Schools, robot clubs and stage groups want a small walking humanoid that pupils build themselves and then program. We sell to them through teaching-equipment dealers. They need a self-assembly, servo-driven biped kit that walks, steps high, kicks sideways, waves and turns its head. It should read as a figure from the back of a classroom.

It works indoors, on dry, flat floors. Pupils put it together with a cross-head screwdriver, a small spanner and hex keys, and must be able to change a broken drive with the same tools. It stands on a desk and travels in a school cupboard box, which limits its size. The user brings the power supply. Clubs like to add drives of their own, so the controller needs spare outputs.

The maker is a small sheet-metal and turning shop. It can pay for a press tool only where a part runs to thousands a year, and it has no labour to assemble kits.

| Item | Target or limit |
|---|---|
| Volume | 500 kits a year |
| Driven joints | 17 |
| Controller outputs | 32 |
| Supply | 6 V, from the user |
| Mass, without battery | 1,650 g at most |
| Height standing, leads included | 400 mm at most |
| Width, arms hanging | 250 mm at most |
| Arm raised sideways | at least 140° |
| Thigh raised forward; knee bend | at least 80° each |
| Leg kicked sideways | at least 45° |
| One-leg figures | a high step and a side kick, unsupported |
| Prop on each hand | 20 g |
| Push on top of the head | 20 N, no lasting bend in the frame |
| Cost of parts and packing | €260 at most |

The designer's answer:

**Spending seventeen joints**

A walking leg must shift weight sideways and fold. That takes hip roll, hip pitch, knee, ankle pitch and ankle roll. Five per leg leaves seven joints: three for each arm and one for the head. A sixth leg joint, to turn the foot, would leave two per arm and no elbow or no swing. Waving and dancing need both, so the robot turns by shuffling its feet.

**What the joints must carry**

Seventeen metal-geared servos of 64 g weigh 1,088 g, two thirds of the allowance. They give 1.27 N·m at stall, and I allow a third of that, 0.42 N·m, for holding.

- Deep squat: each knee carries about 0.64 kg. With the 58.5 mm thigh lying flat, that is at most 0.64 × 9.81 × 0.0585 = 0.37 N·m. Links over 67 mm would pass 0.42.
- Arm held out with the prop: about 0.11 N·m at the shoulder lift.
- Upright on one leg: torso and arms (0.91 kg) hang 31.5 mm from the standing hip, and the free leg (0.41 kg) hangs 63 mm from it. That makes 0.53 N·m, over the holding figure but well under stall.

The last case shapes the motion. The stored figures bend the standing knee and lean the torso over that foot before the other foot lifts. I estimate 0.28 to 0.33 N·m at the hip then. No walking gait is stored yet; it must be written and tested before release.

**A servo held from both ends**

An ordinary eared servo drives from one face. A leg hung there puts the body's 16 N about 20 mm to one side of a single small output bearing, or 0.32 N·m of bending. I choose a double-ended case instead, 40 × 20 × 40.5 mm. A driven disc sits on its spline, and a free disc opposite runs on a 683 bearing. A U-shaped yoke straddles both, so the load is carried on both sides of the case.

Sixteen joints use this one servo, which keeps buying and spares cheap. The head carries almost nothing, so it gets a standard eared servo. The torso closes round the two shoulder swing servos, so no yoke can swing round them, and these joints hang on their outputs alone. An arm held out with its prop bends that output by about 0.16 N·m.

**Two repeating brackets**

A yoke takes the discs and a cradle takes the next servo's case. Bolted web to web, they make a thigh or a shin of 22 + 36.5 = 58.5 mm. Two cradles make a 73 mm upper arm, and two yokes make the ankle. All webs share four M3 holes on a 14 mm circle.

The sheet is 5052-H32, 1.5 mm thick. The free disc passes on no torque, so the driven cheek carries all of it, and at stall the yoke's web twists at 3 × 1270 / (15.6 × 1.5²) = 109 MPa across its hole row. Shear yield is about 110 MPa, and this thin-strip formula reads 6% low here, so a stalled yoke can yield. At 1.0 mm the figure is 244 MPa and the yoke would take a set. At 2.0 mm the fourteen yokes alone gain about 30 g, which the mass budget cannot spare. Before release they must go to 2.0 mm (61 MPa) and mass be saved elsewhere, or stall torque be capped.

**Hips, feet and the gap between them**

The hip roll servos lie tail to tail, 3 mm apart, which puts their axes 63 mm apart. Standing them upright would bring the axes closer, but each foot reaches 27.5 mm inward, so the feet would meet below 55 mm. At 63 mm they pass with 8 mm between them.

The hip pitch servo lies flat in a shallow tray, with its tail to the rear. The thigh can then rise 90° forward, and its travel is limited to 35° backward, where the yoke nears the tail. The ankle roll axis stands 14.5 mm above the floor. The yoke's fork corners turn within 10.5 mm of it and clear the sole by 2.5 mm.

**A torso made of servos**

Two plates clamp the hip and shoulder servos between them, so the cases tie the plates together. A folded box would need a separate lid. Front and back plates are one part. The head servo stands between the shoulders on a 3 mm bracket, which keeps the height down. Its spline faces forward and is bare; to turn a head it must point up and carry one. A raised cover gives the front a chest.

**Where tooling pays**

The cost limit allows few tools. Yokes run to 7,000 a year and cradles to 4,000, so these two get progressive dies; on a brake the yokes alone would take 28,000 bends a year. The other six sheet parts need 500 or 1,000 each and are laser-cut and bent. Moulded brackets would need eight moulds for 500 kits. Feet, hip trays, hands and torso plates fit either side, so no part comes in left and right versions.

Bends vary, so yokes, cradles, hip trays and feet have 0.15 mm of play per side and slide on over 0.5 mm chamfers. The discs are turned from 6061-T6, and the driven ones are broached for the 25-tooth spline.

**Power, board and leads**

Seventeen stalled servos draw 34 A, but the supply terminal is rated at 16 A. The board therefore has an electronic breaker that passes 34 A for half a second and opens above 15 A r.m.s. over 2.5 s. It depends on firmware still to be written, and if that fails or hangs, the terminal can overheat and burn a pupil. No kit may be released until the board also carries a fuse in series with the terminal, which passes the half-second stall yet protects the terminal without firmware. The board in the model still lacks this fuse.

Its size is not settled, because the plain choices fail. All servos stalled draw 34 / 15 = 2.3 times the rating of a 15 A blade fuse, and at twice its rating such a fuse may open after 0.15 s. A 25 A one passes the half second, but it can carry 1.1 × 25 = 27.5 A for good, which heats a 16 A terminal (27.5 / 16)² = 3 times as much as its rated current does. I still have to match the fuse's curve, a stronger terminal and the board's copper and switches to one another, and find room for the holder.

The board is 45 × 64 mm FR4 with eight four-way headers along its edges. It stands on 8 mm standoffs on the back, where every plug can be reached. Leads are ordered 400 mm long. At the knee and elbow, for example, the lead follows the servo's case until it is past the yoke's swing, and a loose coil pays out the slack.

**Building it in an order that works**

The discs cover some screws, so the order matters.

1. Fit discs to the double-ended servos, except the hip pitch and shoulder swing servos.
2. Bolt the webs together and slide the servos in. Then fit the hip pitch discs.
3. Close the torso plates round their four servos. Tighten the neck screws before the head goes in: a ball-end driver held 10° off axis clears the opposite shoulder, or a 1.5 mm key fits between them.
4. Add the head, the shoulder swing discs, the arms, legs, board and plugs.

Under a disc's rim only countersunk screws fit. The cheek screws' tips pass those heads by 0.6 mm and the hip tray's lips by 0.5 mm, or 0.26 mm with the longest screws. Spline and disc holes together give steps of 3.6°, and the controller trims the rest. To change a limb servo, remove six cheek screws and the case screws; at the hip pitch the discs must come off first. The head servo needs the board off, a shoulder swing servo the arm, its disc, the head and the front plate too. The terminal's slotted screws and the free discs' press-fit bearings need tools that pupils lack, so both must change.

**Check against the brief**

| Target | Verdict |
|---|---|
| 500 a year | Not shown: only two parts need dies, but the hours for 30 × 500 = 15,000 discs must be worked out |
| 17 joints | Met: 17 |
| 32 outputs | Met: 8 × 4 = 32, 15 spare |
| 6 V supply | Missed: servos and board run on one 6 V rail, but only firmware keeps the supply terminal from overheating |
| 1,650 g | Missed: about 1.72 kg (servos 1.09, sheet parts 0.38, discs 0.07, fasteners 0.14, other 0.04); 70 g must come off, or 100 g with 2.0 mm yokes |
| Height 400 mm | Met: about 352 mm over the head's lead, legs straight |
| Width 250 mm | Met: about 224 mm |
| Arm 140° | Met: 160° |
| Thigh and knee 80° | Met: 90° each |
| Side kick 45° | Open: the hip reaches 60°, with that side's arm lifted and the other leg moved 10° aside, but the stored kick stands only 33° from upright and must be reworked |
| One-leg figures | To be tested; an upright one-leg pose cannot be held for long |
| 20 g prop | To be tested: the torque is there, 0.11 N·m at the lift against 0.42, but the swing output also takes 0.16 N·m of bending |
| 20 N on the head | To be tested: 41 MPa in the bracket, but the thinner back plate and the servo's plastic ear carry the push too |
| €260 | Not costed, and quotes are needed before release; one main servo type, shared parts and only two dies serve it |

Some weak spots remain. The joints sag without power. The frame has no end stops, so the controller must limit travel. There is no balance sensor. The yoke's strength at stall stays open.

design.py (build123d, millimetres) builds the pieces and their assembly, and ends with product, the parts list, where each made piece names the folder of its shop programs. Its other words: bodies: what moves as one, the first standing still; joins: how the copies of a body hold; joints: a tree, each at 0 in the pose drawn; cables: drawn only; order: each copy with the way it comes from, and how far; show: about six seconds of the product at work; yearly: how many are made in a year; spec: the ratings, loads, sizes and flows of such a product; drives: what moves each axis; tools: tool points with their payload; balances: it walks, flies, swims or balances. Part 1 of 2:

FILE: design.py
"""17-axis servo biped kit: bent aluminium brackets, sixteen double-ended servos, a head servo and a 32-channel controller."""
import math
from collections import defaultdict

from build123d import *


# Sheet
SHEET = 1.5
BEND_R = SHEET  # every bend has an inside radius of one thickness
BEND = BEND_R + SHEET  # from a square bend's outer face to where its flats begin
M2, M3, M3_CLEAR, PILOT_CLEAR, SPARE_HOLE = 2, 3, 3.2, 2.2, 2
FIT_PLAY = 0.15  # on each side between a bracket and the case or horns that it straddles: what one bend may be off
LEAD_IN = 0.5  # chamfer on the cases' edges and the horns' rims, over which the brackets slide on
COUNTERSINK = 3.9  # 90 degrees; a screw under a horn's rim has a sunk head for a pan head, so that the horn and its screws' tips pass over it

# Robot servo: z is the output's axis, x points to the end where the lead leaves
SERVO_L, SERVO_W, SERVO_H = 40, 20, 40.5
SERVO_NOSE = 10  # axis to the near end
SERVO_TAIL = SERVO_L - SERVO_NOSE
FACE = SERVO_H / 2
SEAMS = (10, -8.5)
COVER_BEVEL, COVER_BEVELS = 1.2, [(-25, -15), (-10.4, 5)]  # along the idler face's long edges, between the screw posts
BOSS_D, BOSS_H = 13, 1.5
STUB_D, STUB_H, STUB_THREAD = 4.2, 1.5, 6  # brass M3 insert that seats the idler bearing's inner ring
SPLINE_D, SPLINE_ROOT, SPLINE_TEETH, SPLINE_TOP = 5.9, 5.4, 25, 25  # 25T servo spline
SHAFT_FOOT = 17
SERVO_TRAVEL, PULSE_MID, PULSE_SPAN = 180, 1500, 2000  # degrees for pulses of 500 to 2500 us; the servo's own stops lie 5 degrees further out
GROMMET_L, GROMMET_Z = 4, -12
WIRE = 1.3
PATTERN, RING, CORNER = 20, 7, 7.3  # pilot holes lie round a point 20 behind the axis
PILOT_D, PILOT_DEPTH = 1.6, 6
RING_HOLES = [(-PATTERN, RING), (-PATTERN, -RING), (-PATTERN - RING, 0)]  # output face
CORNER_HOLES = [(-PATTERN + a * CORNER, b * CORNER) for b in (1, -1) for a in (1, -1)]  # idler face
NOSE_HOLES = [(CORNER, CORNER), (CORNER, -CORNER)]  # idler face, M2
BOSS_HOLES = [(-CORNER, CORNER), (-CORNER, -CORNER)]  # output face, M2

# Head servo: a standard case with ears
HEAD_TOP, EAR_Z, EAR_T = 17, 7.5, 2.5
EAR_L, EAR_W, EAR_PITCH, EAR_ACROSS, EAR_HOLE = 54, 18.5, 48, 10, 4.4
EAR_RIB_W, EAR_RIB_H = 1.5, 3
GEAR_CAP_X, GEAR_CAP_D, GEAR_CAP_H = -7, 9, 0.8
HEAD_Z = 117

# Horns, in the servo's coordinates
DISC_D, DISC_T, HUB_D = 20, 3, 8  # the disc holds one diameter of M3 thread
HORN_FACE = 25.75
IDLER_FACE = -HORN_FACE
HORN_NECK_D, HORN_FOOT, HORN_SEAT = 9, 22, 26
HEAD_ROOM = 6  # bore for the centre screw's head
HORN_HOLES = [(RING, 0), (0, RING), (0, -RING), (-RING, 0)]  # standard 25T disc horn: 4 x M3 on a 14 circle
SPLINE_PLAY = 0.02
SPLINE_MOUTH = 6.3  # the lead-in begins outside the teeth
CHIP_ROOM_D, CHIP_ROOM_W = 6.6, 0.9  # groove behind the teeth, in which the broach runs out
BEARING_BORE, BEARING_D, BEARING_W = 3, 7, 3  # bearing 683
IDLER_NECK_D, IDLER_SEAT = 10, BEARING_D - 0.01  # N7 seat
BEARING_Z = -FACE - STUB_H - BEARING_W

# Yoke: z is the joint's axis, the web lies toward +x
STRIP = 20
YOKE_HALF = HORN_FACE + FIT_PLAY + SHEET
YOKE_REACH, YOKE_CHAMFER, FORK_TIP, FORK_W, FORK_R = 22, 7, 3.2, 8.2, 1
BOLT = RING * math.sqrt(0.5)  # the link bolts stand at 45 degrees on the horn's circle
BOLT_HOLES = [(a * BOLT, b * BOLT) for a in (1, -1) for b in (1, -1)]
WEB_SPARES = [(a * BOLT, b * 14.5) for a in (1, -1) for b in (1, -1)]

# Cradles, in the servo's coordinates
CRADLE_HALF = FACE + FIT_PLAY + SHEET
CRADLE_REACH, CRADLE_END, CRADLE_WINDOW, CRADLE_R = 36.5, 10.2, 8, 2
CRADLE_SPARES = [(-32.3, CORNER), (-32.3, -CORNER)]
HIP_CRADLE_TOP, HIP_CRADLE_LIP = 15, 10.5
BOSS_ROOM = 7.5
BOSS_SEAT = BOSS_D / 2 + 0.05  # the hip cradle's lip stands on the servo's boss
LIP_SINKS = [((x, y, s * CRADLE_HALF), (0, 0, -s)) for x, y in (BOSS_HOLES[0], NOSE_HOLES[0]) for s in (1, -1)]  # mouth, direction

# Torso: the origin lies midway between the hip roll axes
HIP_X, SHOULDER_Z, SWING_FACE = 31.5, 100, 69.5
TORSO_HALF, TORSO_TOP = SWING_FACE + SHEET, SHOULDER_Z + SERVO_NOSE
PLATE_Y = FACE + SHEET
FLANGE_FOOT, FLANGE_GAP = 69, 0.3
FLANGE_SINKS = [((s * TORSO_HALF, SHOULDER_Z - CORNER, PLATE_Y - CORNER), (-s, 0, 0)) for s in (1, -1)]  # mouth, direction, in the plate's coordinates
NECK_X = SWING_FACE - SERVO_H  # the neck tab lies flat on the shoulder servo; it springs over the case's chamfer, or is drawn in, by the FIT_PLAY that its bend may be off
NECK_TAB_H, NECK_FLOOR = 9, (19, 93)
NECK_TAB_D, NECK_TAB_FOOT_D, NECK_TAB_KNEE, NECK_TAB_R = 18.5, 16, 3.5, 2  # the tab's end is rounded round its screw, and slants back below it
NECK_TAB_HOLE = 2.4  # M2, medium clearance, as two bends lie between it and the flange's holes
WAIST, HIP_ROOM, PELVIS_FOOT = 36.5, 12, -10.5
PLATE_HOLES = [(41.5, 99), (55.5, 99), (41.5, 85), (55.5, 85), (48.5, 45), (40.5, 28.5), (7.5, 18.5), (18, 33)]
COVER_BOLT, MOUNT_BOLT = (56, 65.5), (7.3, 78)
WING_WINDOW = [(35.5, 62, 2), (4, 49.5, 1.5), (4, 35, 1.5), (9, 35, 2)]
COVER_RISE, COVER_CROWN, COVER_WING, COVER_FOOT = 9, 40, 52.5, 12.5
COVER_NECK = [(32, 99), (13.5, 88.5)]
COVER_EDGE = (62, 34.5, 18)  # the slant runs from x = 62 under the wing to (34.5, 18)
COVER_WINDOW = (16.5, 9, 74)
COVER_SLOTS = [(16.2, 52, 22, 8), (15.2, 39, 15, 7), (14.7, 26.5, 19.5, 8)]  # middle, length, height
COVER_HOLES = [(57.5, 99.5), (7.5, 18.5)]
MOUNT_W, MOUNT_T, MOUNT_FOOT = 24, 3, 69.5  # thick enough for a knock on the head and for M3 threads
EAR_BOLT = (EAR_ACROSS / 2, HEAD_Z - SERVO_L / 2 + SERVO_NOSE - EAR_PITCH / 2)
MOUNT_TAPS = [((s * x, y, z), (0, inward, 0)) for (x, z), y, inward in ((EAR_BOLT, -EAR_Z, 1), (MOUNT_BOLT, FACE, -1)) for s in (1, -1)]  # mouth, direction

# Hand: the origin lies on the yoke's web, x points outward
HAND_W, HAND_TIP_W, HAND_OUT, HAND_DROP, HAND_TIP, HAND_ANGLE = 32, 23, 11.5, 27.5, 35, 23
HAND_POINT = (HAND_OUT - HAND_TIP * math.sin(math.radians(HAND_ANGLE)), 0, -HAND_DROP - HAND_TIP * math.cos(math.radians(HAND_ANGLE)))
HAND_WINDOWS = ((9, 23, 15), (22, 6.5, 16))  # apex, base, width: from the web, and from the knuckle

# Foot: the origin lies on the floor under the ankle roll axis, x points outward
ANKLE_Z = 14.5
SOLE_L, SOLE_IN, SOLE_OUT, SOLE_CLIP = 123, 24.5, 49, (16, 24)
RIM_L, RIM_END, RIM_TOP, RIM_FLAT = 96, 6.5, 13, 24
TAB_X, TAB_TOP, TAB_KNEE, TAB_SLOPE = (-13.5, 35), ANKLE_Z + 2.7, 7, 4.5
BAY_X, BAY_HALF = (-17, 39), 24
TOE_Y, TOE_INNER, TOE_OUTER = (38, 55), (-12, 2), (14, 25, 33)

# Controller: seen from behind, the origin is the middle of its underside
BOARD_W, BOARD_H, BOARD_T, BOARD_R = 45, 64, 1.6, 4
BOARD_Z = 53.5
BOARD_HOLES = [(a * 18, b * 27.5) for a in (1, -1) for b in (1, -1)]
PIN_PITCH, CHANNEL_PITCH, PIN, PIN_HOLE, HEADER_H = 2.54, 3, 0.64, 1, 2.5
HEADER_X, HEADER_Y = 17.5, -27.5
SERVO_HEADERS = [*[(-HEADER_X, y, 180) for y in (7.5, -4.5, -16.5)], (-6, HEADER_Y, 270), (6, HEADER_Y, 270), *[(HEADER_X, y, 0) for y in (-16.5, -4.5, 7.5)]]
PORT_HEADERS = [(-HEADER_X, 16.6, 180), (HEADER_X, 16.6, 0)]
DEBUG_HEADER = (9, 10.6, 0)
TERMINAL, TERMINAL_PITCH, TERMINAL_HOLE = (5, 26.5, 180), 5.08, 1.3
PLUG_H = 14  # JR servo plug
VOLTS, STALL_AMPS = 6, 2  # the servo rail, and what one servo draws from it at stall
PIN_GRIP = PIN - 0.02  # sockets and header bars squeeze the square pins

LIFT, ELBOW = 3.5, 18
HIP_ROLL, HIP_PITCH, KNEE, ANKLE_PITCH = 6, 4.5, 5, -5

UP = (Align.CENTER, Align.CENTER, Align.MIN)
DOWN = (Align.CENTER, Align.CENTER, Align.MAX)
FLIP = Rot(180, 0, 0)


def outline(*corners):
    """A closed figure through corners (x, y), or (x, y, radius) where one is rounded."""
    area = sum(p[0] * q[1] - q[0] * p[1] for p, q in zip(corners, corners[1:] + corners[:1]))
    with BuildSketch(mode=Mode.PRIVATE) as figure:
        Polygon(*[c[:2] for c in corners[::1 if area > 0 else -1]], align=None)
        for c in corners:
            if len(c) == 3:
                fillet(figure.vertices().sort_by_distance((*c[:2], 0))[0], c[2])
    return figure.sketch


def bent(*line, sheet=SHEET):
    """The section of a bent sheet: one face follows the line, and the metal lies to its left."""
    points = [Vector(p) for p in line]
    ways = [(b - a).normalized() for a, b in zip(points, points[1:])]
    near, far = [], []
    for p, a, b in zip(points, ways[:1] + ways, ways + ways[-1:]):
        q = p + Vector(-a.Y - b.Y, a.X + b.X) * (sheet / (1 + a.dot(b)))
        radii = [(), ()] if a is b else [(2 * sheet,), (sheet,)][::1 if a.cross(b).Z > 0 else -1]
        near.append((p.X, p.Y, *radii[0]))
        far.append((q.X, q.Y, *radii[1]))
    return outline(*near, *far[::-1])


def both_sides(points):
    """The points, then their mirror images across x = 0 in reverse order."""
    return [*points, *[(-p[0], *p[1:]) for p in points[::-1]]]


def mouths(holes):
    """The planes, facing outward, in which holes (mouth, direction) begin."""
    return [Plane(mouth, z_dir=-Vector(inward)) for mouth, inward in holes]


def spline_section(play=0.0):
    """Corners of the 25T servo spline."""
    radii = [(SPLINE_D, SPLINE_ROOT)[k % 2] / 2 + play for k in range(2 * SPLINE_TEETH)]
    return [(r * math.cos(k * math.pi / SPLINE_TEETH), r * math.sin(k * math.pi / SPLINE_TEETH)) for k, r in enumerate(radii)]


# ---------------------------------------------------------------- brackets

def make_yoke():
    knee, web = YOKE_REACH - YOKE_CHAMFER, YOKE_HALF - YOKE_CHAMFER
    section = bent((-FORK_TIP, -YOKE_HALF), (knee, -YOKE_HALF), (YOKE_REACH, -web), (YOKE_REACH, web), (knee, YOKE_HALF), (-FORK_TIP, YOKE_HALF))
    with BuildPart() as yoke:
        extrude(Plane.XZ * section, amount=STRIP / 2, both=True)
        with BuildSketch():  # the forks slide over the horns' hubs
            SlotCenterPoint((-FORK_TIP, 0), (0, 0), FORK_W)
            with Locations(*HORN_HOLES[:3]):
                Circle(M3_CLEAR / 2)
            with Locations(*BOLT_HOLES[:2]):
                Circle(PILOT_CLEAR / 2)
        extrude(amount=YOKE_HALF, both=True, mode=Mode.SUBTRACT)
        fillet(yoke.edges().filter_by(Axis.Z).group_by(Axis.X)[0], FORK_R)  # lead-in at the fork's tips
        with BuildSketch(Plane.YZ.offset(YOKE_REACH)):
            Circle(FORK_W / 2)
            with Locations(*BOLT_HOLES):
                Circle(M3_CLEAR / 2)
            with Locations(*HORN_HOLES, *WEB_SPARES):
                Circle(PILOT_CLEAR / 2)
        extrude(amount=-SHEET, mode=Mode.SUBTRACT)
    return yoke.part


def make_cradle():
    section = bent((-CRADLE_END, CRADLE_HALF), (-CRADLE_REACH, CRADLE_HALF), (-CRADLE_REACH, -CRADLE_HALF), (-CRADLE_END, -CRADLE_HALF))
    with BuildPart() as cradle:
        extrude(Plane.XZ * section, amount=STRIP / 2, both=True)
        fillet(cradle.edges().filter_by(Axis.Z).group_by(Axis.X)[-1], CRADLE_R)
        with BuildSketch():
            with Locations((-PATTERN, 0)):
                Circle(CRADLE_WINDOW / 2)
                with PolarLocations(RING, 4):
                    Circle(PILOT_CLEAR / 2)
            with Locations(*CORNER_HOLES):
                Circle(PILOT_CLEAR / 2)
            with Locations(*CRADLE_SPARES):
                Circle(SPARE_HOLE / 2)
        extrude(amount=CRADLE_HALF, both=True, mode=Mode.SUBTRACT)
        with BuildSketch(Plane.YZ.offset(-CRADLE_REACH)):
            Circle(CRADLE_WINDOW / 2)
            with Locations(*BOLT_HOLES):
                Circle(M3_CLEAR / 2)
        extrude(amount=SHEET, mode=Mode.SUBTRACT)
    return cradle.part


def make_hip_cradle():
    """A shallow tray over the servo's side; alike at both ends, so that it serves either leg."""
    lip = HIP_CRADLE_TOP - HIP_CRADLE_LIP
    section = bent((lip, -CRADLE_HALF), (HIP_CRADLE_TOP, -CRADLE_HALF), (HIP_CRADLE_TOP, CRADLE_HALF), (lip, CRADLE_HALF))
    with BuildPart() as cradle:
        extrude(Plane.YZ.offset(-SERVO_TAIL) * section, amount=SERVO_L)
        fillet(cradle.edges().filter_by(Axis.Z).group_by(Axis.Y)[0], 2)
        with BuildSketch():
            with Locations(RING_HOLES[0], *CORNER_HOLES[:2]):
                Circle(PILOT_CLEAR / 2)
            Circle(BOSS_SEAT)
        extrude(amount=CRADLE_HALF, both=True, mode=Mode.SUBTRACT)
        with Locations(*mouths(LIP_SINKS)):
            CounterSinkHole(PILOT_CLEAR / 2, COUNTERSINK / 2, SHEET, 90)
        with BuildSketch(Plane.XZ.offset(-HIP_CRADLE_TOP)):
            with Locations((SERVO_NOSE - SERVO_L / 2, 0)):
                Circle(CRADLE_WINDOW / 2)
                with Locations(*BOLT_HOLES):
                    Circle(M3_CLEAR / 2)
                with Locations(*WEB_SPARES):
                    Circle(PILOT_CLEAR / 2)
        extrude(amount=SHEET, mode=Mode.SUBTRACT)
    return cradle.part


def make_torso_plate():
    """Front and back alike. The outer face lies on z = 0; the flanges rise toward the other plate."""
    tab_root, tab_foot = NECK_X - SHEET + BEND, TORSO_TOP - NECK_TAB_H
    relief, flange_root = tab_foot - SHEET, TORSO_HALF - BEND
    panel = outline(*both_sides([
        (HIP_X - HIP_ROOM, PELVIS_FOOT, 2), (HIP_X - HIP_ROOM, HIP_ROOM, HIP_ROOM), (WAIST, HIP_ROOM, 2), (flange_root - SHEET, FLANGE_FOOT, 1),
        (flange_root, FLANGE_FOOT), (flange_root, TORSO_TOP), (tab_root, TORSO_TOP), (tab_root, relief), (NECK_X, relief), (*NECK_FLOOR, 2)]))
    flange = bent((flange_root - 1, 0), (TORSO_HALF, 0), (TORSO_HALF, PLATE_Y - FLANGE_GAP))
    tab = bent((NECK_X - SHEET, NECK_TAB_D), (NECK_X - SHEET, 0), (tab_root + 1, 0))
    top = Plane.XZ.offset(-TORSO_TOP)
    with BuildPart() as plate:
        extrude(top * flange, amount=TORSO_TOP - FLANGE_FOOT, dir=(0, -1, 0))
        with BuildSketch(Plane.YZ.offset(SWING_FACE)):  # the shoulder servo's output face
            with Locations((SHOULDER_Z, PLATE_Y)):
                Circle(BOSS_ROOM)
                with Locations(*[(x, -y) for x, y in (RING_HOLES[0], *CORNER_HOLES[:2])]):
                    Circle(PILOT_CLEAR / 2)
        extrude(amount=SHEET, mode=Mode.SUBTRACT)
        extrude(top * tab, amount=NECK_TAB_H, dir=(0, -1, 0))
        with BuildSketch(Plane.YZ.offset(NECK_X)):  # the tab is screwed down on its idler face
            with Locations((SHOULDER_Z + CORNER, PLATE_Y - CORNER)):
                Circle(NECK_TAB_HOLE / 2)
            add(outline((tab_foot, NECK_TAB_FOOT_D), (tab_foot + NECK_TAB_KNEE, NECK_TAB_D), (tab_foot, NECK_TAB_D)))
        extrude(amount=-SHEET, mode=Mode.SUBTRACT)
        fillet(plate.edges().filter_by(Axis.X).sort_by_distance((NECK_X, TORSO_TOP, NECK_TAB_D))[0], NECK_TAB_R)
        mirror(about=Plane.YZ)
        with Locations(*mouths(FLANGE_SINKS)):
            CounterSinkHole(PILOT_CLEAR / 2, COUNTERSINK / 2, SHEET, 90)
        extrude(panel, amount=SHEET)
        with BuildSketch():
            add(outline(*WING_WINDOW))
            with Locations(*PLATE_HOLES, COVER_BOLT, MOUNT_BOLT, *[(x, BOARD_Z + y) for x, y in BOARD_HOLES[:2]]):
                Circle(M3_CLEAR / 2)
            with Locations(*[(HIP_X + x, y) for x, y in RING_HOLES + CORNER_HOLES[1::2]]):
                Circle(PILOT_CLEAR / 2)
            mirror(about=Plane.YZ)
        extrude(amount=SHEET, mode=Mode.SUBTRACT)
    return plate.part


def make_chest_cover():
    """The wings lie on z = 0, on the front plate; the middle stands proud."""
    angle = math.atan2(COVER_RISE, COVER_WING - COVER_CROWN)
    inner, outer = (r * math.tan(angle / 2) for r in (BEND_R, BEND))  # setbacks of the two bends
    slope = Plane((COVER_CROWN, 0, COVER_RISE), (math.cos(angle), 0, -math.sin(angle)), (math.sin(angle), 0, math.cos(angle)))
    slope_end = COVER_RISE / math.sin(angle) - outer
    high, low, low_y = COVER_EDGE
    edge_y = lambda x: low_y + (x - low) * (FLANGE_FOOT - low_y) / (high - low)
    wing_y, crown_y = edge_y(COVER_WING), edge_y(COVER_CROWN)
    section = bent(*both_sides([(-TORSO_HALF, 0), (-COVER_WING, 0), (-COVER_CROWN, COVER_RISE)]))
    under_wing = outline((COVER_WING + outer, 0), (TORSO_HALF, 0), (TORSO_HALF, FLANGE_FOOT), (high, FLANGE_FOOT, 1), (COVER_WING + outer, wing_y))
    under_slope = outline((inner, 0), (slope_end + BEND, 0), (slope_end + BEND, wing_y), (slope_end, wing_y), (inner, crown_y))
    under_crown = outline((0, 0), (COVER_WING, 0), (COVER_WING, crown_y), (COVER_CROWN - inner, crown_y), (low - 3, COVER_FOOT, 10), (0, COVER_FOOT))
    with BuildPart() as cover:
        extrude(Plane.XZ * section, amount=TORSO_TOP, dir=(0, 1, 0))
        for cut in (under_wing, slope * under_slope, Plane.XY.offset(COVER_RISE) * under_crown):
            extrude(cut, amount=BEND, both=True, mode=Mode.SUBTRACT)
            extrude(cut.mirror(Plane.YZ), amount=BEND, both=True, mode=Mode.SUBTRACT)
        with BuildSketch():
            add(outline(*both_sides([(*COVER_NECK[1], 2), (*COVER_NECK[0], 2), (COVER_NECK[0][0], TORSO_TOP)])))
            with Locations((0, COVER_WINDOW[2])):
                RectangleRounded(*COVER_WINDOW[:2], 0.8)
            for x, y, length, height in COVER_SLOTS:
                with Locations((x, y), (-x, y)):
                    RectangleRounded(length, height, 2)
            with Locations(*both_sides([COVER_BOLT, *COVER_HOLES])):
                Circle(M3_CLEAR / 2)
        extrude(amount=COVER_RISE + SHEET, mode=Mode.SUBTRACT)
        fillet([e for e in cover.edges().filter_by(Axis.Z).group_by(Axis.Y)[-1] if abs(e.center().X) < COVER_CROWN], 1.5)
    return cover.part


def make_head_mount():
    """A channel between the back plate and the head servo's lower ear, in the torso's coordinates"""
    top = HEAD_Z - SERVO_TAIL
    section = bent((-EAR_Z, top), (-EAR_Z, MOUNT_FOOT), (FACE, MOUNT_FOOT), (FACE, top), sheet=MOUNT_T)
    with BuildPart() as mount:
        extrude(Plane.YZ * section, amount=MOUNT_W / 2, both=True)
        fillet(mount.edges().filter_by(Axis.Y).group_by(Axis.Z)[-1], 1.5)
        with Locations(*[Plane(mouth, z_dir=inward) for mouth, inward in MOUNT_TAPS]):
            Cylinder(M3 / 2, MOUNT_T, align=UP, mode=Mode.SUBTRACT)
    return mount.part


def make_hand():
    sin, cos = math.sin(math.radians(HAND_ANGLE)), math.cos(math.radians(HAND_ANGLE))
    section = bent(HAND_POINT[::2], (HAND_OUT, -HAND_DROP), (HAND_OUT, 0), (-STRIP / 2, 0))
    palm = Plane((HAND_OUT, 0, 0), (0, -1, 0), (1, 0, 0))  # y runs down the blade
    finger = Plane((HAND_OUT, 0, -HAND_DROP), (0, -1, 0), (cos, 0, -sin))
    with BuildPart() as hand:
        extrude(Plane.XZ * section, amount=HAND_W / 2, both=True)
        for s in (1, -1):
            taper = outline((s * HAND_W / 2, 2), (s * HAND_W / 2, HAND_TIP), (s * HAND_TIP_W / 2, HAND_TIP))
            extrude(finger * taper, amount=-SHEET, mode=Mode.SUBTRACT)
        fillet(hand.edges().filter_by(Axis((0, 0, 0), finger.z_dir)).group_by(Axis.Z)[0], 1)
        fillet(hand.edges().filter_by(Axis.Z).group_by(Axis.X)[0], 2)
        for plane, (apex, base, width) in zip((palm, finger), HAND_WINDOWS):
            extrude(plane * outline((0, apex, 0.5), (width / 2, base, 0.5), (-width / 2, base, 0.5)), amount=-SHEET, mode=Mode.SUBTRACT)
        with BuildSketch():
            Circle(CRADLE_WINDOW / 2)
            with Locations(*BOLT_HOLES):
                Circle(M3_CLEAR / 2)
        extrude(amount=-SHEET, mode=Mode.SUBTRACT)
    return hand.part


def make_foot():
    """Toe and heel alike, so that it serves either leg. Two tabs lanced from the sole hold the servo."""
    (tab_in, tab_out), (near, far) = TAB_X, TOE_Y
    sole = outline(*[(x, s * y, r) for s in (1, -1) for x, y, r in [(SOLE_OUT, SOLE_L / 2 - SOLE_CLIP[1], 5), (SOLE_OUT - SOLE_CLIP[0], SOLE_L / 2, 5), (-SOLE_IN, SOLE_L / 2, 4)][::s]])
    tab = bent((FACE + FIT_PLAY, TAB_TOP), (FACE + FIT_PLAY, 0), (BAY_HALF + 1, 0))
    tab_face = outline((tab_in, 0), (tab_out, 0), (tab_out, TAB_KNEE, 2), (tab_out - TAB_SLOPE, TAB_TOP, 1.5), (BOSS_ROOM, TAB_TOP, 1), (BOSS_ROOM, ANKLE_Z - BOSS_ROOM, BOSS_ROOM - 0.5),
                       (-BOSS_ROOM, ANKLE_Z - BOSS_ROOM, BOSS_ROOM - 0.5), (-BOSS_ROOM, TAB_TOP, 0.8), (tab_in + TAB_SLOPE - 1, TAB_TOP, 0.8), (tab_in, TAB_KNEE, 2))
    rim = bent((-SOLE_IN - BEND, RIM_TOP), (-SOLE_IN - BEND, 0), (-SOLE_IN + 1, 0))
    with BuildPart() as foot:
        extrude(Plane.YZ.offset(tab_in) * tab, amount=tab_out - tab_in)
        extrude(Plane.XZ * tab_face, amount=-SOLE_L, mode=Mode.INTERSECT)
        with BuildSketch(Plane.XZ):
            with Locations(*[(-x, ANKLE_Z + y) for x, y in (*RING_HOLES[1:], *CORNER_HOLES[2:], BOSS_HOLES[1], NOSE_HOLES[1])]):
                Circle(PILOT_CLEAR / 2)
        extrude(amount=-CRADLE_HALF, mode=Mode.SUBTRACT)
        mirror(about=Plane.XZ)
        with BuildSketch():
            add(sole)
            with Locations((sum(BAY_X) / 2, 0)):
                RectangleRounded(BAY_X[1] - BAY_X[0], 2 * BAY_HALF, 1, mode=Mode.SUBTRACT)
            for s in (1, -1):
                add(outline(*[(x, s * y, 1.5) for x, y in ((TOE_INNER[0], near), (TOE_INNER[1], near), (TOE_INNER[1], far), (TOE_INNER[0], far))]), mode=Mode.SUBTRACT)
                add(outline(*[(x, s * y, 1.5) for x, y in ((TOE_OUTER[0], near), (TOE_OUTER[2], near), (TOE_OUTER[2], near + 5), (TOE_OUTER[1], far), (TOE_OUTER[0], far))]), mode=Mode.SUBTRACT)
        extrude(amount=SHEET)
        extrude(Plane.XZ * rim, amount=RIM_L / 2, both=True)
        for s in (1, -1):
            slant = outline((s * RIM_L / 2, RIM_END), (s * RIM_L / 2, RIM_TOP), (s * RIM_FLAT / 2, RIM_TOP))
            extrude(Plane.YZ.offset(-SOLE_IN - BEND) * slant, amount=SHEET, mode=Mode.SUBTRACT)
    return foot.part


# ---------------------------------------------------------------- horns

DRIVE_PROFILE = [(M3_CLEAR / 2, HORN_FOOT), (HORN_NECK_D / 2, HORN_FOOT), (HORN_NECK_D / 2, HORN_FACE - DISC_T), (DISC_D / 2, HORN_FACE - DISC_T), (DISC_D / 2, HORN_FACE),
                 (HUB_D / 2, HORN_FACE), (HUB_D / 2, HORN_FACE + SHEET), (HEAD_ROOM / 2, HORN_FACE + SHEET), (HEAD_ROOM / 2, HORN_SEAT), (M3_CLEAR / 2, HORN_SEAT)]
IDLER_PROFILE = [(IDLER_SEAT / 2, BEARING_Z + BEARING_W), (IDLER_NECK_D / 2, BEARING_Z + BEARING_W), (IDLER_NECK_D / 2, IDLER_FACE + DISC_T), (DISC_D / 2, IDLER_FACE + DISC_T), (DISC_D / 2, IDLER_FACE),
                 (HUB_D / 2, IDLER_FACE), (HUB_D / 2, IDLER_FACE - SHEET), (HEAD_ROOM / 2, IDLER_FACE - SHEET), (HEAD_ROOM / 2, BEARING_Z), (IDLER_SEAT / 2, BEARING_Z)]
EDGE_BREAK = 0.3


def disc(profile):
    """A turned horn with its rim and hub chamfered, and four M3 holes on the standard 14 circle."""
    with BuildPart() as horn:
        revolve(Plane.XZ * outline(*profile), Axis.Z)
        for corner, size in ((profile[3], EDGE_BREAK), (profile[4], LEAD_IN), (profile[6], EDGE_BREAK)):
            chamfer([e for e in horn.edges().filter_by(GeomType.CIRCLE) if math.dist((e.radius, e.arc_center.Z), corner) < 0.01], size)
        with Locations(*HORN_HOLES):
            Hole(M3 / 2)
    return horn.part


def make_drive_horn():
    with BuildPart() as horn:
        add(disc(DRIVE_PROFILE))
        extrude(Plane.XY.offset(HORN_FOOT) * outline(*spline_section(SPLINE_PLAY)), amount=SPLINE_TOP - HORN_FOOT, mode=Mode.SUBTRACT)
        with Locations((0, 0, SPLINE_TOP)):
            Cylinder(CHIP_ROOM_D / 2, CHIP_ROOM_W, align=DOWN, mode=Mode.SUBTRACT)
        with Locations((0, 0, HORN_FOOT)):
            Cone(SPLINE_MOUTH / 2, SPLINE_ROOT / 2, (SPLINE_MOUTH - SPLINE_ROOT) / 2, align=UP, mode=Mode.SUBTRACT)
    return horn.part


def make_idler_horn():
    with BuildPart() as horn:
        add(disc(IDLER_PROFILE))
        chamfer(horn.edges().group_by(Axis.Z)[-1].sort_by(SortBy.RADIUS)[0], EDGE_BREAK)  # lead-in for the bearing
    return horn.part


# ---------------------------------------------------------------- servos, bought

def servo_body(top):
    """Three-part case with its seams, output boss and lead grommet."""
    middle = SERVO_NOSE - SERVO_L / 2
    with BuildPart() as body:
        with Locations((middle, 0, -FACE)):
            Box(SERVO_L, SERVO_W, FACE + top, align=UP)
        fillet(body.edges().filter_by(Axis.Z), 1.2)
        chamfer(body.edges().group_by(Axis.Z)[0] + body.edges().group_by(Axis.Z)[-1], LEAD_IN)
        for z in SEAMS:
            with BuildSketch(Plane.XY.offset(z - FACE + top)):
                with Locations((middle, 0)):
                    Rectangle(SERVO_L, SERVO_W)
                    RectangleRounded(SERVO_L - 0.4, SERVO_W - 0.4, 1, mode=Mode.SUBTRACT)
            extrude(amount=0.3, mode=Mode.SUBTRACT)
        with Locations((0, 0, top)):
            Cylinder(BOSS_D / 2, BOSS_H, align=UP)
        with Locations((0, 0, SHAFT_FOOT - FACE + top)):
            Cylinder(SPLINE_D / 2 + 0.05, FACE, align=UP, mode=Mode.SUBTRACT)
        with BuildSketch(Plane.YZ.offset(SERVO_NOSE - 0.5)):
            with Locations((0, GROMMET_Z)):
                Rectangle(5.5, 6.5)
        extrude(amount=GROMMET_L + 0.5, taper=8)
        with Locations((SERVO_NOSE + GROMMET_L, 0, GROMMET_Z)):
            Box(2, WIRE + 0.2, 3 * WIRE + 0.2, mode=Mode.SUBTRACT)
    return body.part


CASE_SCREWS = NOSE_HOLES + CORNER_HOLES[1::2]
CASE_POCKET_D, CASE_POCKET, CASE_HEAD_D, CASE_HEAD_H = 3.8, 2, 3.2, 1.2


def with_case_screws(body, face):
    """The case with its own four screws, in notches that lie open at the corners of that face."""
    floor = face * Pos(0, 0, -CASE_POCKET)
    notch = SERVO_W - 2 * CORNER + CASE_POCKET_D
    with BuildPart() as case:
        add(body)
        with BuildSketch(Plane(floor)):
            with Locations((SERVO_NOSE - SERVO_L / 2, 0)), GridLocations(SERVO_L, SERVO_W, 2, 2):
                RectangleRounded(notch, notch, CASE_POCKET_D / 2)
        extrude(amount=CASE_POCKET, mode=Mode.SUBTRACT)
        with Locations(*[floor * Pos(x, y) for x, y in CASE_SCREWS]):
            add(pan_screw(M2, CASE_POCKET, CASE_HEAD_D, CASE_HEAD_H))
    return case.part


def make_servo_case():
    """The pilot holes take tapping screws; the two beside the output and the two beside the idler are tapped M2"""
    with BuildPart() as case:
        add(with_case_screws(servo_body(FACE), Pos(0, 0, FACE)))
        for start, end in COVER_BEVELS:
            for s in (1, -1):
                bevel = outline((s * SERVO_W / 2, -FACE), (s * SERVO_W / 2, COVER_BEVEL - FACE), (s * (SERVO_W / 2 - COVER_BEVEL), -FACE))
                extrude(Plane.YZ.offset(start) * bevel, amount=end - start, dir=(1, 0, 0), mode=Mode.SUBTRACT)
        with Locations((0, 0, -FACE)):
            Cylinder(STUB_D / 2, STUB_H, align=DOWN)
        with Locations((0, 0, -FACE - STUB_H)):
            Cylinder(M3 / 2, STUB_THREAD, align=UP, mode=Mode.SUBTRACT)
        with Locations(*[(x, y, FACE) for x, y in RING_HOLES]):
            Cylinder(PILOT_D / 2, PILOT_DEPTH, align=DOWN, mode=Mode.SUBTRACT)
        with Locations(*[(x, y, -FACE) for x, y in CORNER_HOLES]):
            Cylinder(PILOT_D / 2, PILOT_DEPTH, align=UP, mode=Mode.SUBTRACT)
        with Locations(*[(x, y, -FACE) for x, y in NOSE_HOLES]):
            Cylinder(M2 / 2, PILOT_DEPTH, align=UP, mode=Mode.SUBTRACT)
        with Locations(*[(x, y, FACE) for x, y in BOSS_HOLES]):
            Cylinder(M2 / 2, PILOT_DEPTH, align=DOWN, mode=Mode.SUBTRACT)
    return case.part


def make_head_servo_case():
    middle = SERVO_NOSE - SERVO_L / 2
    with BuildPart() as case:
        with BuildSketch(Plane.XY.offset(EAR_Z)):
            with Locations((middle, 0)):
                RectangleRounded(EAR_L, EAR_W, 2)
                with GridLocations(EAR_PITCH, EAR_ACROSS, 2, 2):
                    Circle(EAR_HOLE / 2, mode=Mode.SUBTRACT)
                with GridLocations(EAR_L, EAR_ACROSS, 2, 2):
                    Rectangle(EAR_L - EAR_PITCH, 2.4, mode=Mode.SUBTRACT)
        extrude(amount=EAR_T)
        add(with_case_screws(servo_body(HEAD_TOP), Pos(0, 0, -FACE) * FLIP))
        for s in (1, -1):  # a rib stiffens each ear
            root, tip, ear = middle + s * (SERVO_L / 2 - 0.5), middle + s * (EAR_L / 2 - 1), EAR_Z + EAR_T
            extrude(Plane.XZ * outline((root, ear), (tip, ear), (root, ear + EAR_RIB_H)), amount=EAR_RIB_W / 2, both=True)
        with BuildSketch(Plane.XY.offset(HEAD_TOP)):  # the cap over the second gear
            with Locations((GEAR_CAP_X, 0)):
                Circle(GEAR_CAP_D / 2)
            Circle(SPLINE_D / 2 + 1, mode=Mode.SUBTRACT)
        extrude(amount=GEAR_CAP_H)
    return case.part


def make_servo_output():
    with BuildPart() as output:
        with Locations((0, 0, SHAFT_FOOT)):
            Cylinder(SPLINE_D / 2, FACE + BOSS_H - SHAFT_FOOT, align=UP)
        extrude(Plane.XY.offset(FACE + BOSS_H) * outline(*spline_section()), amount=SPLINE_TOP - FACE - BOSS_H)
        with Locations((0, 0, SPLINE_TOP)):
            Cylinder(M3 / 2, 6.5, align=DOWN, mode=Mode.SUBTRACT)
    return output.part


# ---------------------------------------------------------------- standard parts

NUT_H, WASHER_T = 2.4, 0.5
TAB_SCREW_L, TAB_HEAD_D, TAB_HEAD_H, TAB_KEY = 6, 3.8, 2, 1.5
LOW_HEAD_L, LOW_HEAD_D, LOW_HEAD_RIM = 6, 3.5, 0.1
LOW_HEAD_H = LOW_HEAD_RIM + (LOW_HEAD_D - M2) / 2
LOW_HEAD_SUNK = (COUNTERSINK - LOW_HEAD_D) / 2 - LOW_HEAD_RIM  # below the bracket's face


def pan_screw(d, length, head_d, head_h):
    with BuildPart() as screw:
        Cylinder(head_d / 2, head_h, align=UP)
        fillet(screw.edges().group_by(Axis.Z)[-1], 0.5 * head_h)
        Cylinder(d / 2, length, align=DOWN)
        for turn in (0, 90):  # cross recess
            recess = outline((-0.28 * head_d, head_h), (-0.1 * head_d, 0.3 * head_h), (0.1 * head_d, 0.3 * head_h), (0.28 * head_d, head_h))
            extrude(Plane.XZ.rotated((0, 0, turn)) * recess, amount=0.06 * head_d, both=True, mode=Mode.SUBTRACT)
    return screw.part


def make_horn_screw():
    return pan_screw(M3, 5, 5.6, 2.4)


def make_screw():
    return pan_screw(M3, 6, 5.6, 2.4)


def make_idler_screw():
    return pan_screw(M3, 8, 5.6, 2.4)


def make_tapping_screw():
    return pan_screw(2, 6, 3.8, 1.65)


def make_tab_screw():
    """Its hexagon socket takes a straight ball-end driver, held 10 degrees off the axis over the other shoulder, or a key between the shoulders"""
    with BuildPart() as screw:
        Cylinder(TAB_HEAD_D / 2, TAB_HEAD_H, align=UP)
        chamfer(screw.edges().group_by(Axis.Z)[-1], 0.1 * M2)
        Cylinder(M2 / 2, TAB_SCREW_L, align=DOWN)
        with BuildSketch(Plane.XY.offset(TAB_HEAD_H)):
            RegularPolygon(TAB_KEY / 2, 6, major_radius=False)
        extrude(amount=-TAB_HEAD_H / 2, mode=Mode.SUBTRACT)
    return screw.part


def make_low_head_screw():
    """Small countersunk head, with its top on z = 0."""
    profile = outline((0, 0), (LOW_HEAD_D / 2, 0), (LOW_HEAD_D / 2, -LOW_HEAD_RIM), (M2 / 2, -LOW_HEAD_H), (M2 / 2, -LOW_HEAD_L), (0, -LOW_HEAD_L))
    with BuildPart() as screw:
        revolve(Plane.XZ * profile, Axis.Z)
        with BuildSketch():  # cross recess
            Rectangle(1.6, 0.4)
            Rectangle(0.4, 1.6)
        extrude(amount=-1, mode=Mode.SUBTRACT)
    return screw.part


def make_nut():
    with BuildPart() as nut:
        Cylinder(3.2, NUT_H, align=UP)
        chamfer(nut.edges().filter_by(GeomType.CIRCLE), 0.4)
        with BuildSketch():
            RegularPolygon(2.75, 6, major_radius=False)
        extrude(amount=NUT_H, mode=Mode.INTERSECT)
        Hole(M3 / 2)
    return nut.part


STANDOFF_M = 3  # both threads, major diameter
STANDOFF_PITCH = 0.5  # thread pitch
STANDOFF_L = 8  # length of the hexagon, the height that it gives
STANDOFF_STUD = 6  # stud length
STANDOFF_AF = 5.5  # width across flats
STANDOFF_DEPTH = 6  # female thread depth


def make_standoff():
    with BuildPart() as standoff:
        Cylinder(0.59 * STANDOFF_AF, STANDOFF_L, align=UP)
        chamfer(standoff.edges().filter_by(GeomType.CIRCLE), 0.08 * STANDOFF_AF)  # turned ends, which cut the hexagon's corners
        with BuildSketch():
            RegularPolygon(STANDOFF_AF / 2, 6, major_radius=False, rotation=30)
        extrude(amount=STANDOFF_L, mode=Mode.INTERSECT)
        with Locations((0, 0, STANDOFF_L)):
            Cylinder(STANDOFF_M / 2, STANDOFF_DEPTH, align=DOWN, mode=Mode.SUBTRACT)  # female thread, at its major diameter
        Cylinder(STANDOFF_M / 2 - 0.65 * STANDOFF_PITCH, 1.5 * STANDOFF_PITCH, align=DOWN)  # undercut
        with Locations((0, 0, -1.5 * STANDOFF_PITCH)):
            Cylinder(STANDOFF_M / 2, STANDOFF_STUD - 1.5 * STANDOFF_PITCH, align=DOWN)  # stud
        chamfer(standoff.edges().group_by(Axis.Z)[0], 0.6 * STANDOFF_PITCH)
    return standoff.part


def ring(bore, outside, height):
    with BuildPart() as part:
        Cylinder(outside / 2, height, align=UP)
        Hole(bore / 2)
    return part.part


def make_washer():
    return ring(M3_CLEAR, 7, WASHER_T)


def make_bearing_inner_ring():
    return ring(BEARING_BORE, 4.3, BEARING_W)


def make_bearing_outer_ring():
    with BuildPart() as outer:
        add(ring(4.4, BEARING_D, BEARING_W))
        with Locations((0, 0, 0), (0, 0, BEARING_W)):  # the shields lie below the faces
            Cylinder(3, 0.6, mode=Mode.SUBTRACT)
    return outer.part


# ---------------------------------------------------------------- controller

def grid(rows, pitch, across=3):
    """Pins of a header, in rows along y: across at 2.54, where three are signal, supply and ground toward +x."""
    return [((k - (across - 1) / 2) * PIN_PITCH, (n - (rows - 1) / 2) * pitch) for n in range(rows) for k in range(across)]


def on_board(x, y, turn):
    return Pos(x, y, BOARD_T) * Rot(0, 0, turn)


SERVO_PINS, PORT_PINS, DEBUG_PINS = grid(4, CHANNEL_PITCH), grid(2, PIN_PITCH), grid(4, PIN_PITCH, 2)
TERMINAL_PINS = [(k * TERMINAL_PITCH, 0) for k in (-1, 0, 1)]
SOCKETS = [*[(at, SERVO_PINS, PIN_HOLE) for at in SERVO_HEADERS], *[(at, PORT_PINS, PIN_HOLE) for at in PORT_HEADERS], (DEBUG_HEADER, DEBUG_PINS, PIN_HOLE),
           (TERMINAL, TERMINAL_PINS, TERMINAL_HOLE)]


def make_controller_board():
    with BuildPart() as board:
        with BuildSketch():
            RectangleRounded(BOARD_W, BOARD_H, BOARD_R)
            with Locations(*BOARD_HOLES):
                Circle(M3_CLEAR / 2, mode=Mode.SUBTRACT)
            for (x, y, turn), pins, hole in SOCKETS:
                with Locations(Pos(x, y) * Rot(0, 0, turn)), Locations(*pins):
                    Circle(hole / 2, mode=Mode.SUBTRACT)
        extrude(amount=BOARD_T)
    return board.part


def header_pins(pins):
    with BuildPart() as part:
        with Locations(*[(x, y, -3) for x, y in pins]):
            Box(PIN, PIN, 3 + HEADER_H + 6, align=UP)
    return part.part


def header_bar(pins, pitch, across=3):
    with BuildPart() as bar:
        Box(across * PIN_PITCH, len(pins) // across * pitch - 0.2, HEADER_H, align=UP)
        with Locations(*[(0, y + pitch / 2, HEADER_H) for x, y in pins[:-across:across]]):
            Box(across * PIN_PITCH, 0.4, HEADER_H, mode=Mode.SUBTRACT)
        with Locations(*pins):
            Box(PIN_GRIP, PIN_GRIP, HEADER_H, align=UP, mode=Mode.SUBTRACT)
    return bar.part


def make_servo_header():
    return header_bar(SERVO_PINS, CHANNEL_PITCH)


def make_servo_header_pins():
    return header_pins(SERVO_PINS)


def make_port_header():
    return header_bar(PORT_PINS, PIN_PITCH)


def make_port_header_pins():
    return header_pins(PORT_PINS)


def make_debug_header():
    return header_bar(DEBUG_PINS, PIN_PITCH, 2)


def make_debug_header_pins():
    return header_pins(DEBUG_PINS)


def make_terminal_housing():
    with BuildPart() as housing:
        extrude(Plane.YZ * outline((-4, 0), (3.6, 0), (3.6, 6.4), (3.2, 10), (-2.6, 10), (-4, 6.4)), amount=1.5 * TERMINAL_PITCH, both=True)
        with Locations(*TERMINAL_PINS):
            with Locations((0, -0.8, 1.2)):
                Box(3.8, 6.4, 5.2, align=UP, mode=Mode.SUBTRACT)
            with Locations((0, 0, 6)):
                Cylinder(1.9, 4, align=UP, mode=Mode.SUBTRACT)
            Cylinder(0.5, 2, align=UP, mode=Mode.SUBTRACT)
    return housing.part


def make_terminal_clamps():
    with BuildPart() as clamps:
        with Locations(*TERMINAL_PINS):
            with Locations((0, 0, 1.2)):
                Box(3.8, 4.8, 5.2, align=UP)
                Cylinder(0.5, 5, align=DOWN)
            with Locations((0, 0, 2)):
                Box(2.4, 4.8, 3.2, align=UP, mode=Mode.SUBTRACT)
            with Locations((0, 0, 6.4)):
                Cylinder(1.8, 2.8, align=UP)
            with Locations((0, 0, 9.2)):
                Box(3.6, 0.6, 1.6, mode=Mode.SUBTRACT)
    return clamps.part


def make_plug():
    """Three-way JR servo plug at 2.54; its chamfers mark the way round.
    Reversed on a bare header it does no harm: VS is the middle pin, and each pulse pin has a series resistor."""
    with BuildPart() as plug:
        Box(7.8, 2.6, PLUG_H, align=UP)
        chamfer(plug.edges().filter_by(Axis.Z).group_by(Axis.Y)[-1], 0.5)
        with GridLocations(PIN_PITCH, 1, 3, 1):
            Box(PIN_GRIP, PIN_GRIP, 7, align=UP, mode=Mode.SUBTRACT)
            with Locations((0, 0, PLUG_H)):
                Box(1.8, 1.8, 2, mode=Mode.SUBTRACT)
    return plug.part


# ---------------------------------------------------------------- where everything goes

places, bodies = defaultdict(list), defaultdict(list, torso=[])
joints, drives, joins, order, cables = [], [], [], [], []
FRONT, BACK, ABOVE, BELOW = (0, -1, 0), (0, 1, 0), (0, 0, 1), (0, 0, -1)


def frame(origin, x, z):
    return Plane(origin, x, z).location


def point(place, at=(0, 0, 0)):
    return (place * Pos(*at)).position


def way(place, direction):
    return point(place, direction) - point(place)


def numbers(vector):
    return [round(v, 4) for v in vector]


def fit(piece, body, *where):
    """Adds copies of a piece to a body, and gives their names."""
    names = [f"{piece}-{len(places[piece]) + k + 1}" for k in range(len(where))]
    places[piece] += where
    bodies[body] += names
    return names


def put(copies, place=None, direction=ABOVE, travel=12):
    return {"put": copies, "from": numbers(way(place, direction)), "travel": travel} if place else {"put": copies}


def group(name, *steps):
    order.append({"group": name, "steps": list(steps)})
    return ["@" + name]


def screws(piece, body, face, holes):
    """Screws that go down into the plane z = 0 of face."""
    return put(fit(piece, body, *[face * Pos(*hole) for hole in holes]), face)


def bolts(body, face, holes=BOLT_HOLES):
    """Screws and nuts through two sheets; the heads bear on face."""
    return [screws("Screw", body, face, holes), put(fit("Nut", body, *[face * Pos(*hole, -2 * SHEET - NUT_H) for hole in holes]), face, BELOW)]


def idler_side(piece, body, servo, holes, seat=CRADLE_HALF):
    """Screws into a servo's idler face."""
    return screws(piece, body, servo * Pos(0, 0, -seat) * FLIP, [(x, -y) for x, y in holes])


def case_screws(body, servo, output_holes, idler_holes, seat=CRADLE_HALF):
    """Tapping screws through a bracket into both faces of a servo; they draw the bracket's legs in by their play."""
    return [screws("Tapping screw", body, servo * Pos(0, 0, seat), output_holes), idler_side("Tapping screw", body, servo, idler_holes, seat)]


def axis(name, on, moves, servo, positive, limits, pose, unit, **more):
    """A driven hinge; limits count from the straight limb, and the range from the pose.
    The servo's mid-travel lies midway between the limits, so it is held at its fitting pulse, not centred, while its horn goes on in the pose."""
    sense = positive if unit[0] in bodies[on] else -positive  # a longer pulse turns the output anticlockwise, seen from outside
    fitting_pulse = round(PULSE_MID + sense * (pose - sum(limits) / 2) * PULSE_SPAN / SERVO_TRAVEL)
    joints.append({"name": name, "type": "hinge", "on": on, "moves": moves, "at": numbers(point(servo)), "axis": numbers(way(servo, (0, 0, positive))), "range": [v - pose for v in limits], **more})
    drives.append({"joint": name, "by": unit, "rated": 0.42, "peak": 1.27, "speed": 350, "fitting_pulse_us": fitting_pulse})

def drive_steps(horn, horn_body):
    """The drive horn goes on the spline with its centre screw."""
    return [put(fit("Drive horn", horn_body, horn), horn), screws("Centre screw", horn_body, horn * Pos(0, 0, HORN_SEAT), [(0, 0)])]


def idler_steps(name, horn, case_body, horn_body):
    """The idler horn goes on the case's stub with its bearing."""
    seat = horn * Pos(0, 0, BEARING_Z)
    wheel, outer, inner = fit("Idler horn", horn_body, horn), fit("Bearing outer ring", horn_body, seat), fit("Bearing inner ring", case_body, seat)
    joins.append([*outer, *wheel, "press"])  # a light bearing fit; the yoke's cheek and the seat's shoulder keep the horn on
    return [put(group(f"{name} idler", put(wheel), put(outer + inner, horn)), horn, BELOW), screws("Idler screw", case_body, seat * FLIP, [(0, 0)])]


def servo_unit(name, servo, horn, case_body, horn_body, bare=False):
    """A servo with both horns, built aside, or bare where its horns will cover screws: gives what is put in, and the unit's two copies."""
    unit = fit("Servo case", case_body, servo) + fit("Servo output", horn_body, horn)
    if bare:
        return unit, unit
    return group(f"{name} servo", put(unit), *drive_steps(horn, horn_body), *idler_steps(name, horn, case_body, horn_body)), unit


def cheek_screws(body, yoke):
    return [screws("Horn screw", body, side * Pos(0, 0, YOKE_HALF), HORN_HOLES[:3]) for side in (yoke, yoke * FLIP)]


def web(yoke):
    """The inner face of a yoke's web, with z toward the joint's axis."""
    return yoke * frame((YOKE_REACH - SHEET, 0, 0), (0, 1, 0), (-1, 0, 0))


def cradle_web(servo):
    return servo * frame((SHEET - CRADLE_REACH, 0, 0), (0, 1, 0), (1, 0, 0))


LINK = YOKE_REACH + CRADLE_REACH  # thigh and shin, axis to axis
UPPER_ARM = 2 * CRADLE_REACH
LIFT_X = SWING_FACE - FACE + HORN_FACE + YOKE_REACH
HIP_DROP, HIP_AHEAD = YOKE_REACH + HIP_CRADLE_TOP, SERVO_L / 2 - SERVO_NOSE
LEG_PITCH = math.radians(HIP_PITCH + KNEE + ANKLE_PITCH)
ANKLE_ROLL = math.degrees(math.atan(math.tan(math.radians(HIP_ROLL)) * math.cos(LEG_PITCH)))  # lays the soles flat


def leg_links(s, torso):
    """Hip, thigh, shin, ankle and foot of the leg on side s, each with its origin on its own axis."""
    hip = torso * Pos(s * HIP_X, 0, 0) * Rot(0, -s * HIP_ROLL, 0)
    thigh = hip * Pos(0, -HIP_AHEAD, -HIP_DROP) * Rot(HIP_PITCH, 0, 0)
    shin = thigh * Pos(0, 0, -LINK) * Rot(KNEE, 0, 0)
    ankle = shin * Pos(0, 0, -LINK) * Rot(ANKLE_PITCH, 0, 0)
    return hip, thigh, shin, ankle, ankle * Pos(0, 0, -2 * YOKE_REACH) * Rot(0, s * ANKLE_ROLL, 0)


def standing():
    """The torso's place when both soles lie on the floor."""
    normal = way(leg_links(1, Location())[-1], ABOVE)
    lean = Rot(math.degrees(math.atan2(normal.Y, normal.Z)), 0, 0)
    return Pos(0, 0, ANKLE_Z - point(leg_links(1, lean)[-1]).Z) * lean


TORSO = standing()
BOARD = TORSO * frame((0, PLATE_Y + STANDOFF_L, BOARD_Z), (-1, 0, 0), BACK)
SIDES = {"right": -1, "left": 1}
servos, links = {}, {"torso": TORSO}  # each joint's servo, and each body's own coordinates


def build_leg(side, s):
    """Gives the hip roll servo's group, and the steps that hang the leg on it."""
    names = hip, thigh, shin, ankle, foot = [f"{side} {part}" for part in ("hip", "thigh", "shin", "ankle", "foot")]
    links.update(zip(names, leg_links(s, TORSO)))
    out, origin = (s, 0, 0), (0, 0, 0)
    roll_yoke = links[hip] * frame(origin, BELOW, FRONT)
    pitch_yokes = [links[body] * frame(origin, BELOW, out) for body in (thigh, shin, ankle)]
    foot_yoke = links[ankle] * frame((0, 0, -2 * YOKE_REACH), ABOVE, FRONT)
    other = next(name for name in SIDES if name != side)
    room = {"hip roll": {"after": {f"{other} hip roll": 10, f"{side} lift": 90}}}  # a leg's whole roll needs the other leg and its own side's arm out of the way
    # Backward at the hip, and outward at the ankle roll, the travel ends just short of where a yoke or its nuts meet the servo's tail
    rows = [("hip roll", TORSO * frame((s * HIP_X, 0, 0), out, FRONT), roll_yoke, "torso", hip, s, (-10, 60), HIP_ROLL),
            ("hip pitch", links[hip] * frame((0, -HIP_AHEAD, -HIP_DROP), FRONT, out), pitch_yokes[0], hip, thigh, s, (-90, 35), HIP_PITCH),
            ("knee", links[thigh] * frame((0, 0, -LINK), BELOW, out), pitch_yokes[1], thigh, shin, s, (-10, 90), KNEE),
            ("ankle pitch", links[shin] * frame((0, 0, -LINK), BELOW, out), pitch_yokes[2], shin, ankle, s, (-45, 45), ANKLE_PITCH),
            ("ankle roll", links[foot] * frame(origin, (-s, 0, 0), FRONT), foot_yoke, foot, ankle, -s, (-27, 35), ANKLE_ROLL)]
    units = []
    for (joint, servo, yoke, case_body, horn_body, positive, limits, pose), on, moves in zip(rows, ["torso", *names], names):
        built, unit = servo_unit(f"{side} {joint}", servo, yoke, case_body, horn_body, bare=joint == "hip pitch")
        axis(f"{side} {joint}", on, moves, servo, positive, limits, pose, unit, **room.get(joint, {}))
        servos[f"{side} {joint}"] = servo
        units.append((built, servo))

    built, servo = units[1]
    tray = servo if s < 0 else servo * FLIP
    upper, sunk = -s, CRADLE_HALF - LOW_HEAD_SUNK
    # The cheek screws' tips run 0.5 clear of the lips and 0.6 of the sunk heads; with the longest M3 x 5, of 5.24, that leaves 0.26 and 0.36
    steps = [put(group(hip, put(fit("Yoke", hip, roll_yoke)), put(fit("Hip cradle", hip, tray), links[hip], BELOW), *bolts(hip, web(roll_yoke)), put(built, links[hip], BELOW, 25),
                       *case_screws(hip, servo, [(-PATTERN, upper * RING)], [(x, upper * y) for x, y in CORNER_HOLES[:2]]),
                       screws("Low head screw", hip, servo * Pos(0, 0, sunk), [(-CORNER, upper * CORNER)]),
                       idler_side("Low head screw", hip, servo, [(CORNER, upper * CORNER)], sunk),  # under the idler horn
                       *drive_steps(pitch_yokes[0], thigh), *idler_steps(f"{side} hip pitch", pitch_yokes[0], hip, thigh)))]
    for body, yoke, (built, servo) in zip((thigh, shin), pitch_yokes, units[2:]):
        link = group(body, put(fit("Yoke", body, yoke)), put(fit("Cradle", body, servo), links[body], BELOW), *bolts(body, cradle_web(servo)), put(built, links[body], BELOW, 30),
                     *case_screws(body, servo, RING_HOLES[:2], CORNER_HOLES))
        steps += [put(link, links[body], BELOW, 20), *cheek_screws(body, yoke)]
    cross = group(ankle, put(fit("Yoke", ankle, pitch_yokes[2])), put(fit("Yoke", ankle, foot_yoke), links[ankle], BELOW), *bolts(ankle, web(pitch_yokes[2])))
    steps += [put(cross, links[ankle], BELOW, 20), *cheek_screws(ankle, pitch_yokes[2])]
    built, servo = units[4]
    shoe = group(foot, put(fit("Foot", foot, links[foot] * Pos(0, 0, -ANKLE_Z) * Rot(0, 0, 90 - 90 * s))), put(built, links[foot], ABOVE, 20),
                 *case_screws(foot, servo, [(-PATTERN, s * RING), RING_HOLES[2]], [(x, s * y) for x, y in CORNER_HOLES[:2]]))
    steps += [put(shoe, links[ankle], BELOW, 20), *cheek_screws(ankle, foot_yoke)]
    return units[0][0], [put(group(f"{side} leg", *steps), links[hip], BELOW, 20), *cheek_screws(hip, roll_yoke)]


def build_arm(side, s):
    """Gives the bare shoulder swing servo, and the steps that hang its horn and the arm on it."""
    shoulder, arm, hand = [f"{side} {part}" for part in ("shoulder", "arm", "hand")]
    links[shoulder] = TORSO * Pos(s * LIFT_X, 0, SHOULDER_Z)
    links[arm] = links[shoulder] * Rot(0, -s * LIFT, 0)
    links[hand] = links[arm] * Pos(0, 0, -UPPER_ARM) * Rot(0, s * ELBOW, 0)
    origin, out = (0, 0, 0), (s, 0, 0)
    swing = TORSO * frame((s * (SWING_FACE - FACE), 0, SHOULDER_Z), ABOVE, out)
    lift, elbow = links[arm] * frame(origin, ABOVE, FRONT), links[arm] * frame((0, 0, -UPPER_ARM), BELOW, FRONT)
    lift_yoke, elbow_yoke = links[shoulder] * frame(origin, (-s, 0, 0), FRONT), links[hand] * frame(origin, BELOW, FRONT)
    servos.update({f"{side} swing": swing, f"{side} lift": lift, f"{side} elbow": elbow})
    swing_horn = swing * Rot(0, 0, 45)
    swing_built, unit = servo_unit(f"{side} swing", swing, swing_horn, "torso", shoulder, bare=True)
    axis(f"{side} swing", "torso", shoulder, swing, -s, (-90, 90), 0, unit)
    lift_built, unit = servo_unit(f"{side} lift", lift, lift_yoke, arm, shoulder)
    axis(f"{side} lift", shoulder, arm, lift, s, (0, 160), LIFT, unit)
    elbow_built, unit = servo_unit(f"{side} elbow", elbow, elbow_yoke, arm, hand)
    # With the arm hanging the hand meets the hip; the elbow's whole inward travel needs the arm lifted or swung
    axis(f"{side} elbow", arm, hand, elbow, -s, (-90, 90), ELBOW, unit, after={f"{side} lift": 45})

    blade = links[hand] * Pos(0, 0, -YOKE_REACH) * Rot(0, 0, 90 - 90 * s)
    outer, inner = (BOLT_HOLES[:2], BOLT_HOLES[2:])[::s]  # the nuts beside the bend go on first, while a spanner still has room
    paw = group(hand, put(fit("Yoke", hand, elbow_yoke)), put(fit("Hand", hand, blade), blade, BELOW), *bolts(hand, web(elbow_yoke), outer), *bolts(hand, web(elbow_yoke), inner))
    limb = group(arm, put(fit("Cradle", arm, lift)), put(fit("Cradle", arm, elbow), links[arm], BELOW), *bolts(arm, cradle_web(lift)),
                 put(lift_built, links[arm], ABOVE, 30), *case_screws(arm, lift, RING_HOLES[:2], CORNER_HOLES),
                 put(elbow_built, links[arm], BELOW, 30), *case_screws(arm, elbow, RING_HOLES[:2], CORNER_HOLES),
                 put(paw, links[hand], BELOW, 20), *cheek_screws(hand, elbow_yoke))
    return swing_built, [*drive_steps(swing_horn, shoulder), put(fit("Yoke", shoulder, lift_yoke), TORSO, out), screws("Horn screw", shoulder, web(lift_yoke), BOLT_HOLES),
                         put(limb, TORSO, out, 20), *cheek_screws(shoulder, lift_yoke)]


def build_head():
    servo = servos["head"] = TORSO * frame((0, 0, HEAD_Z), ABOVE, FRONT)
    unit = fit("Head servo case", "torso", servo) + fit("Head servo output", "head", servo * Pos(0, 0, HEAD_TOP - FACE))
    axis("head", "torso", "head", servo, 1, (-90, 90), 0, unit)  # the kit leaves this spline bare
    mount = fit("Head mount", "torso", TORSO)
    ear, holes = TORSO * frame((0, -EAR_Z - EAR_T, 0), (1, 0, 0), FRONT), both_sides([EAR_BOLT])
    return group("head", put(mount), put(unit, TORSO, FRONT, 35), screws("Washer", "torso", ear, holes), screws("Screw", "torso", ear * Pos(0, 0, WASHER_T), holes))


def build_controller():
    board = fit("Controller board", "torso", BOARD)
    steps = [put(board)]
    for housing, metal, spots in (("Servo header", "Servo header pins", SERVO_HEADERS), ("Port header", "Port header pins", PORT_HEADERS),
                                  ("Debug header", "Debug header pins", [DEBUG_HEADER]), ("Terminal", "Terminal clamps", [TERMINAL])):
        for spot in spots:
            pair = fit(housing, "torso", BOARD * on_board(*spot)) + fit(metal, "torso", BOARD * on_board(*spot))
            joins.append([pair[1], *board, "solder"])
            if housing != "Terminal":
                joins.append([*pair, "press"])
            steps.append(put(pair, BOARD))
    return group("controller", *steps)
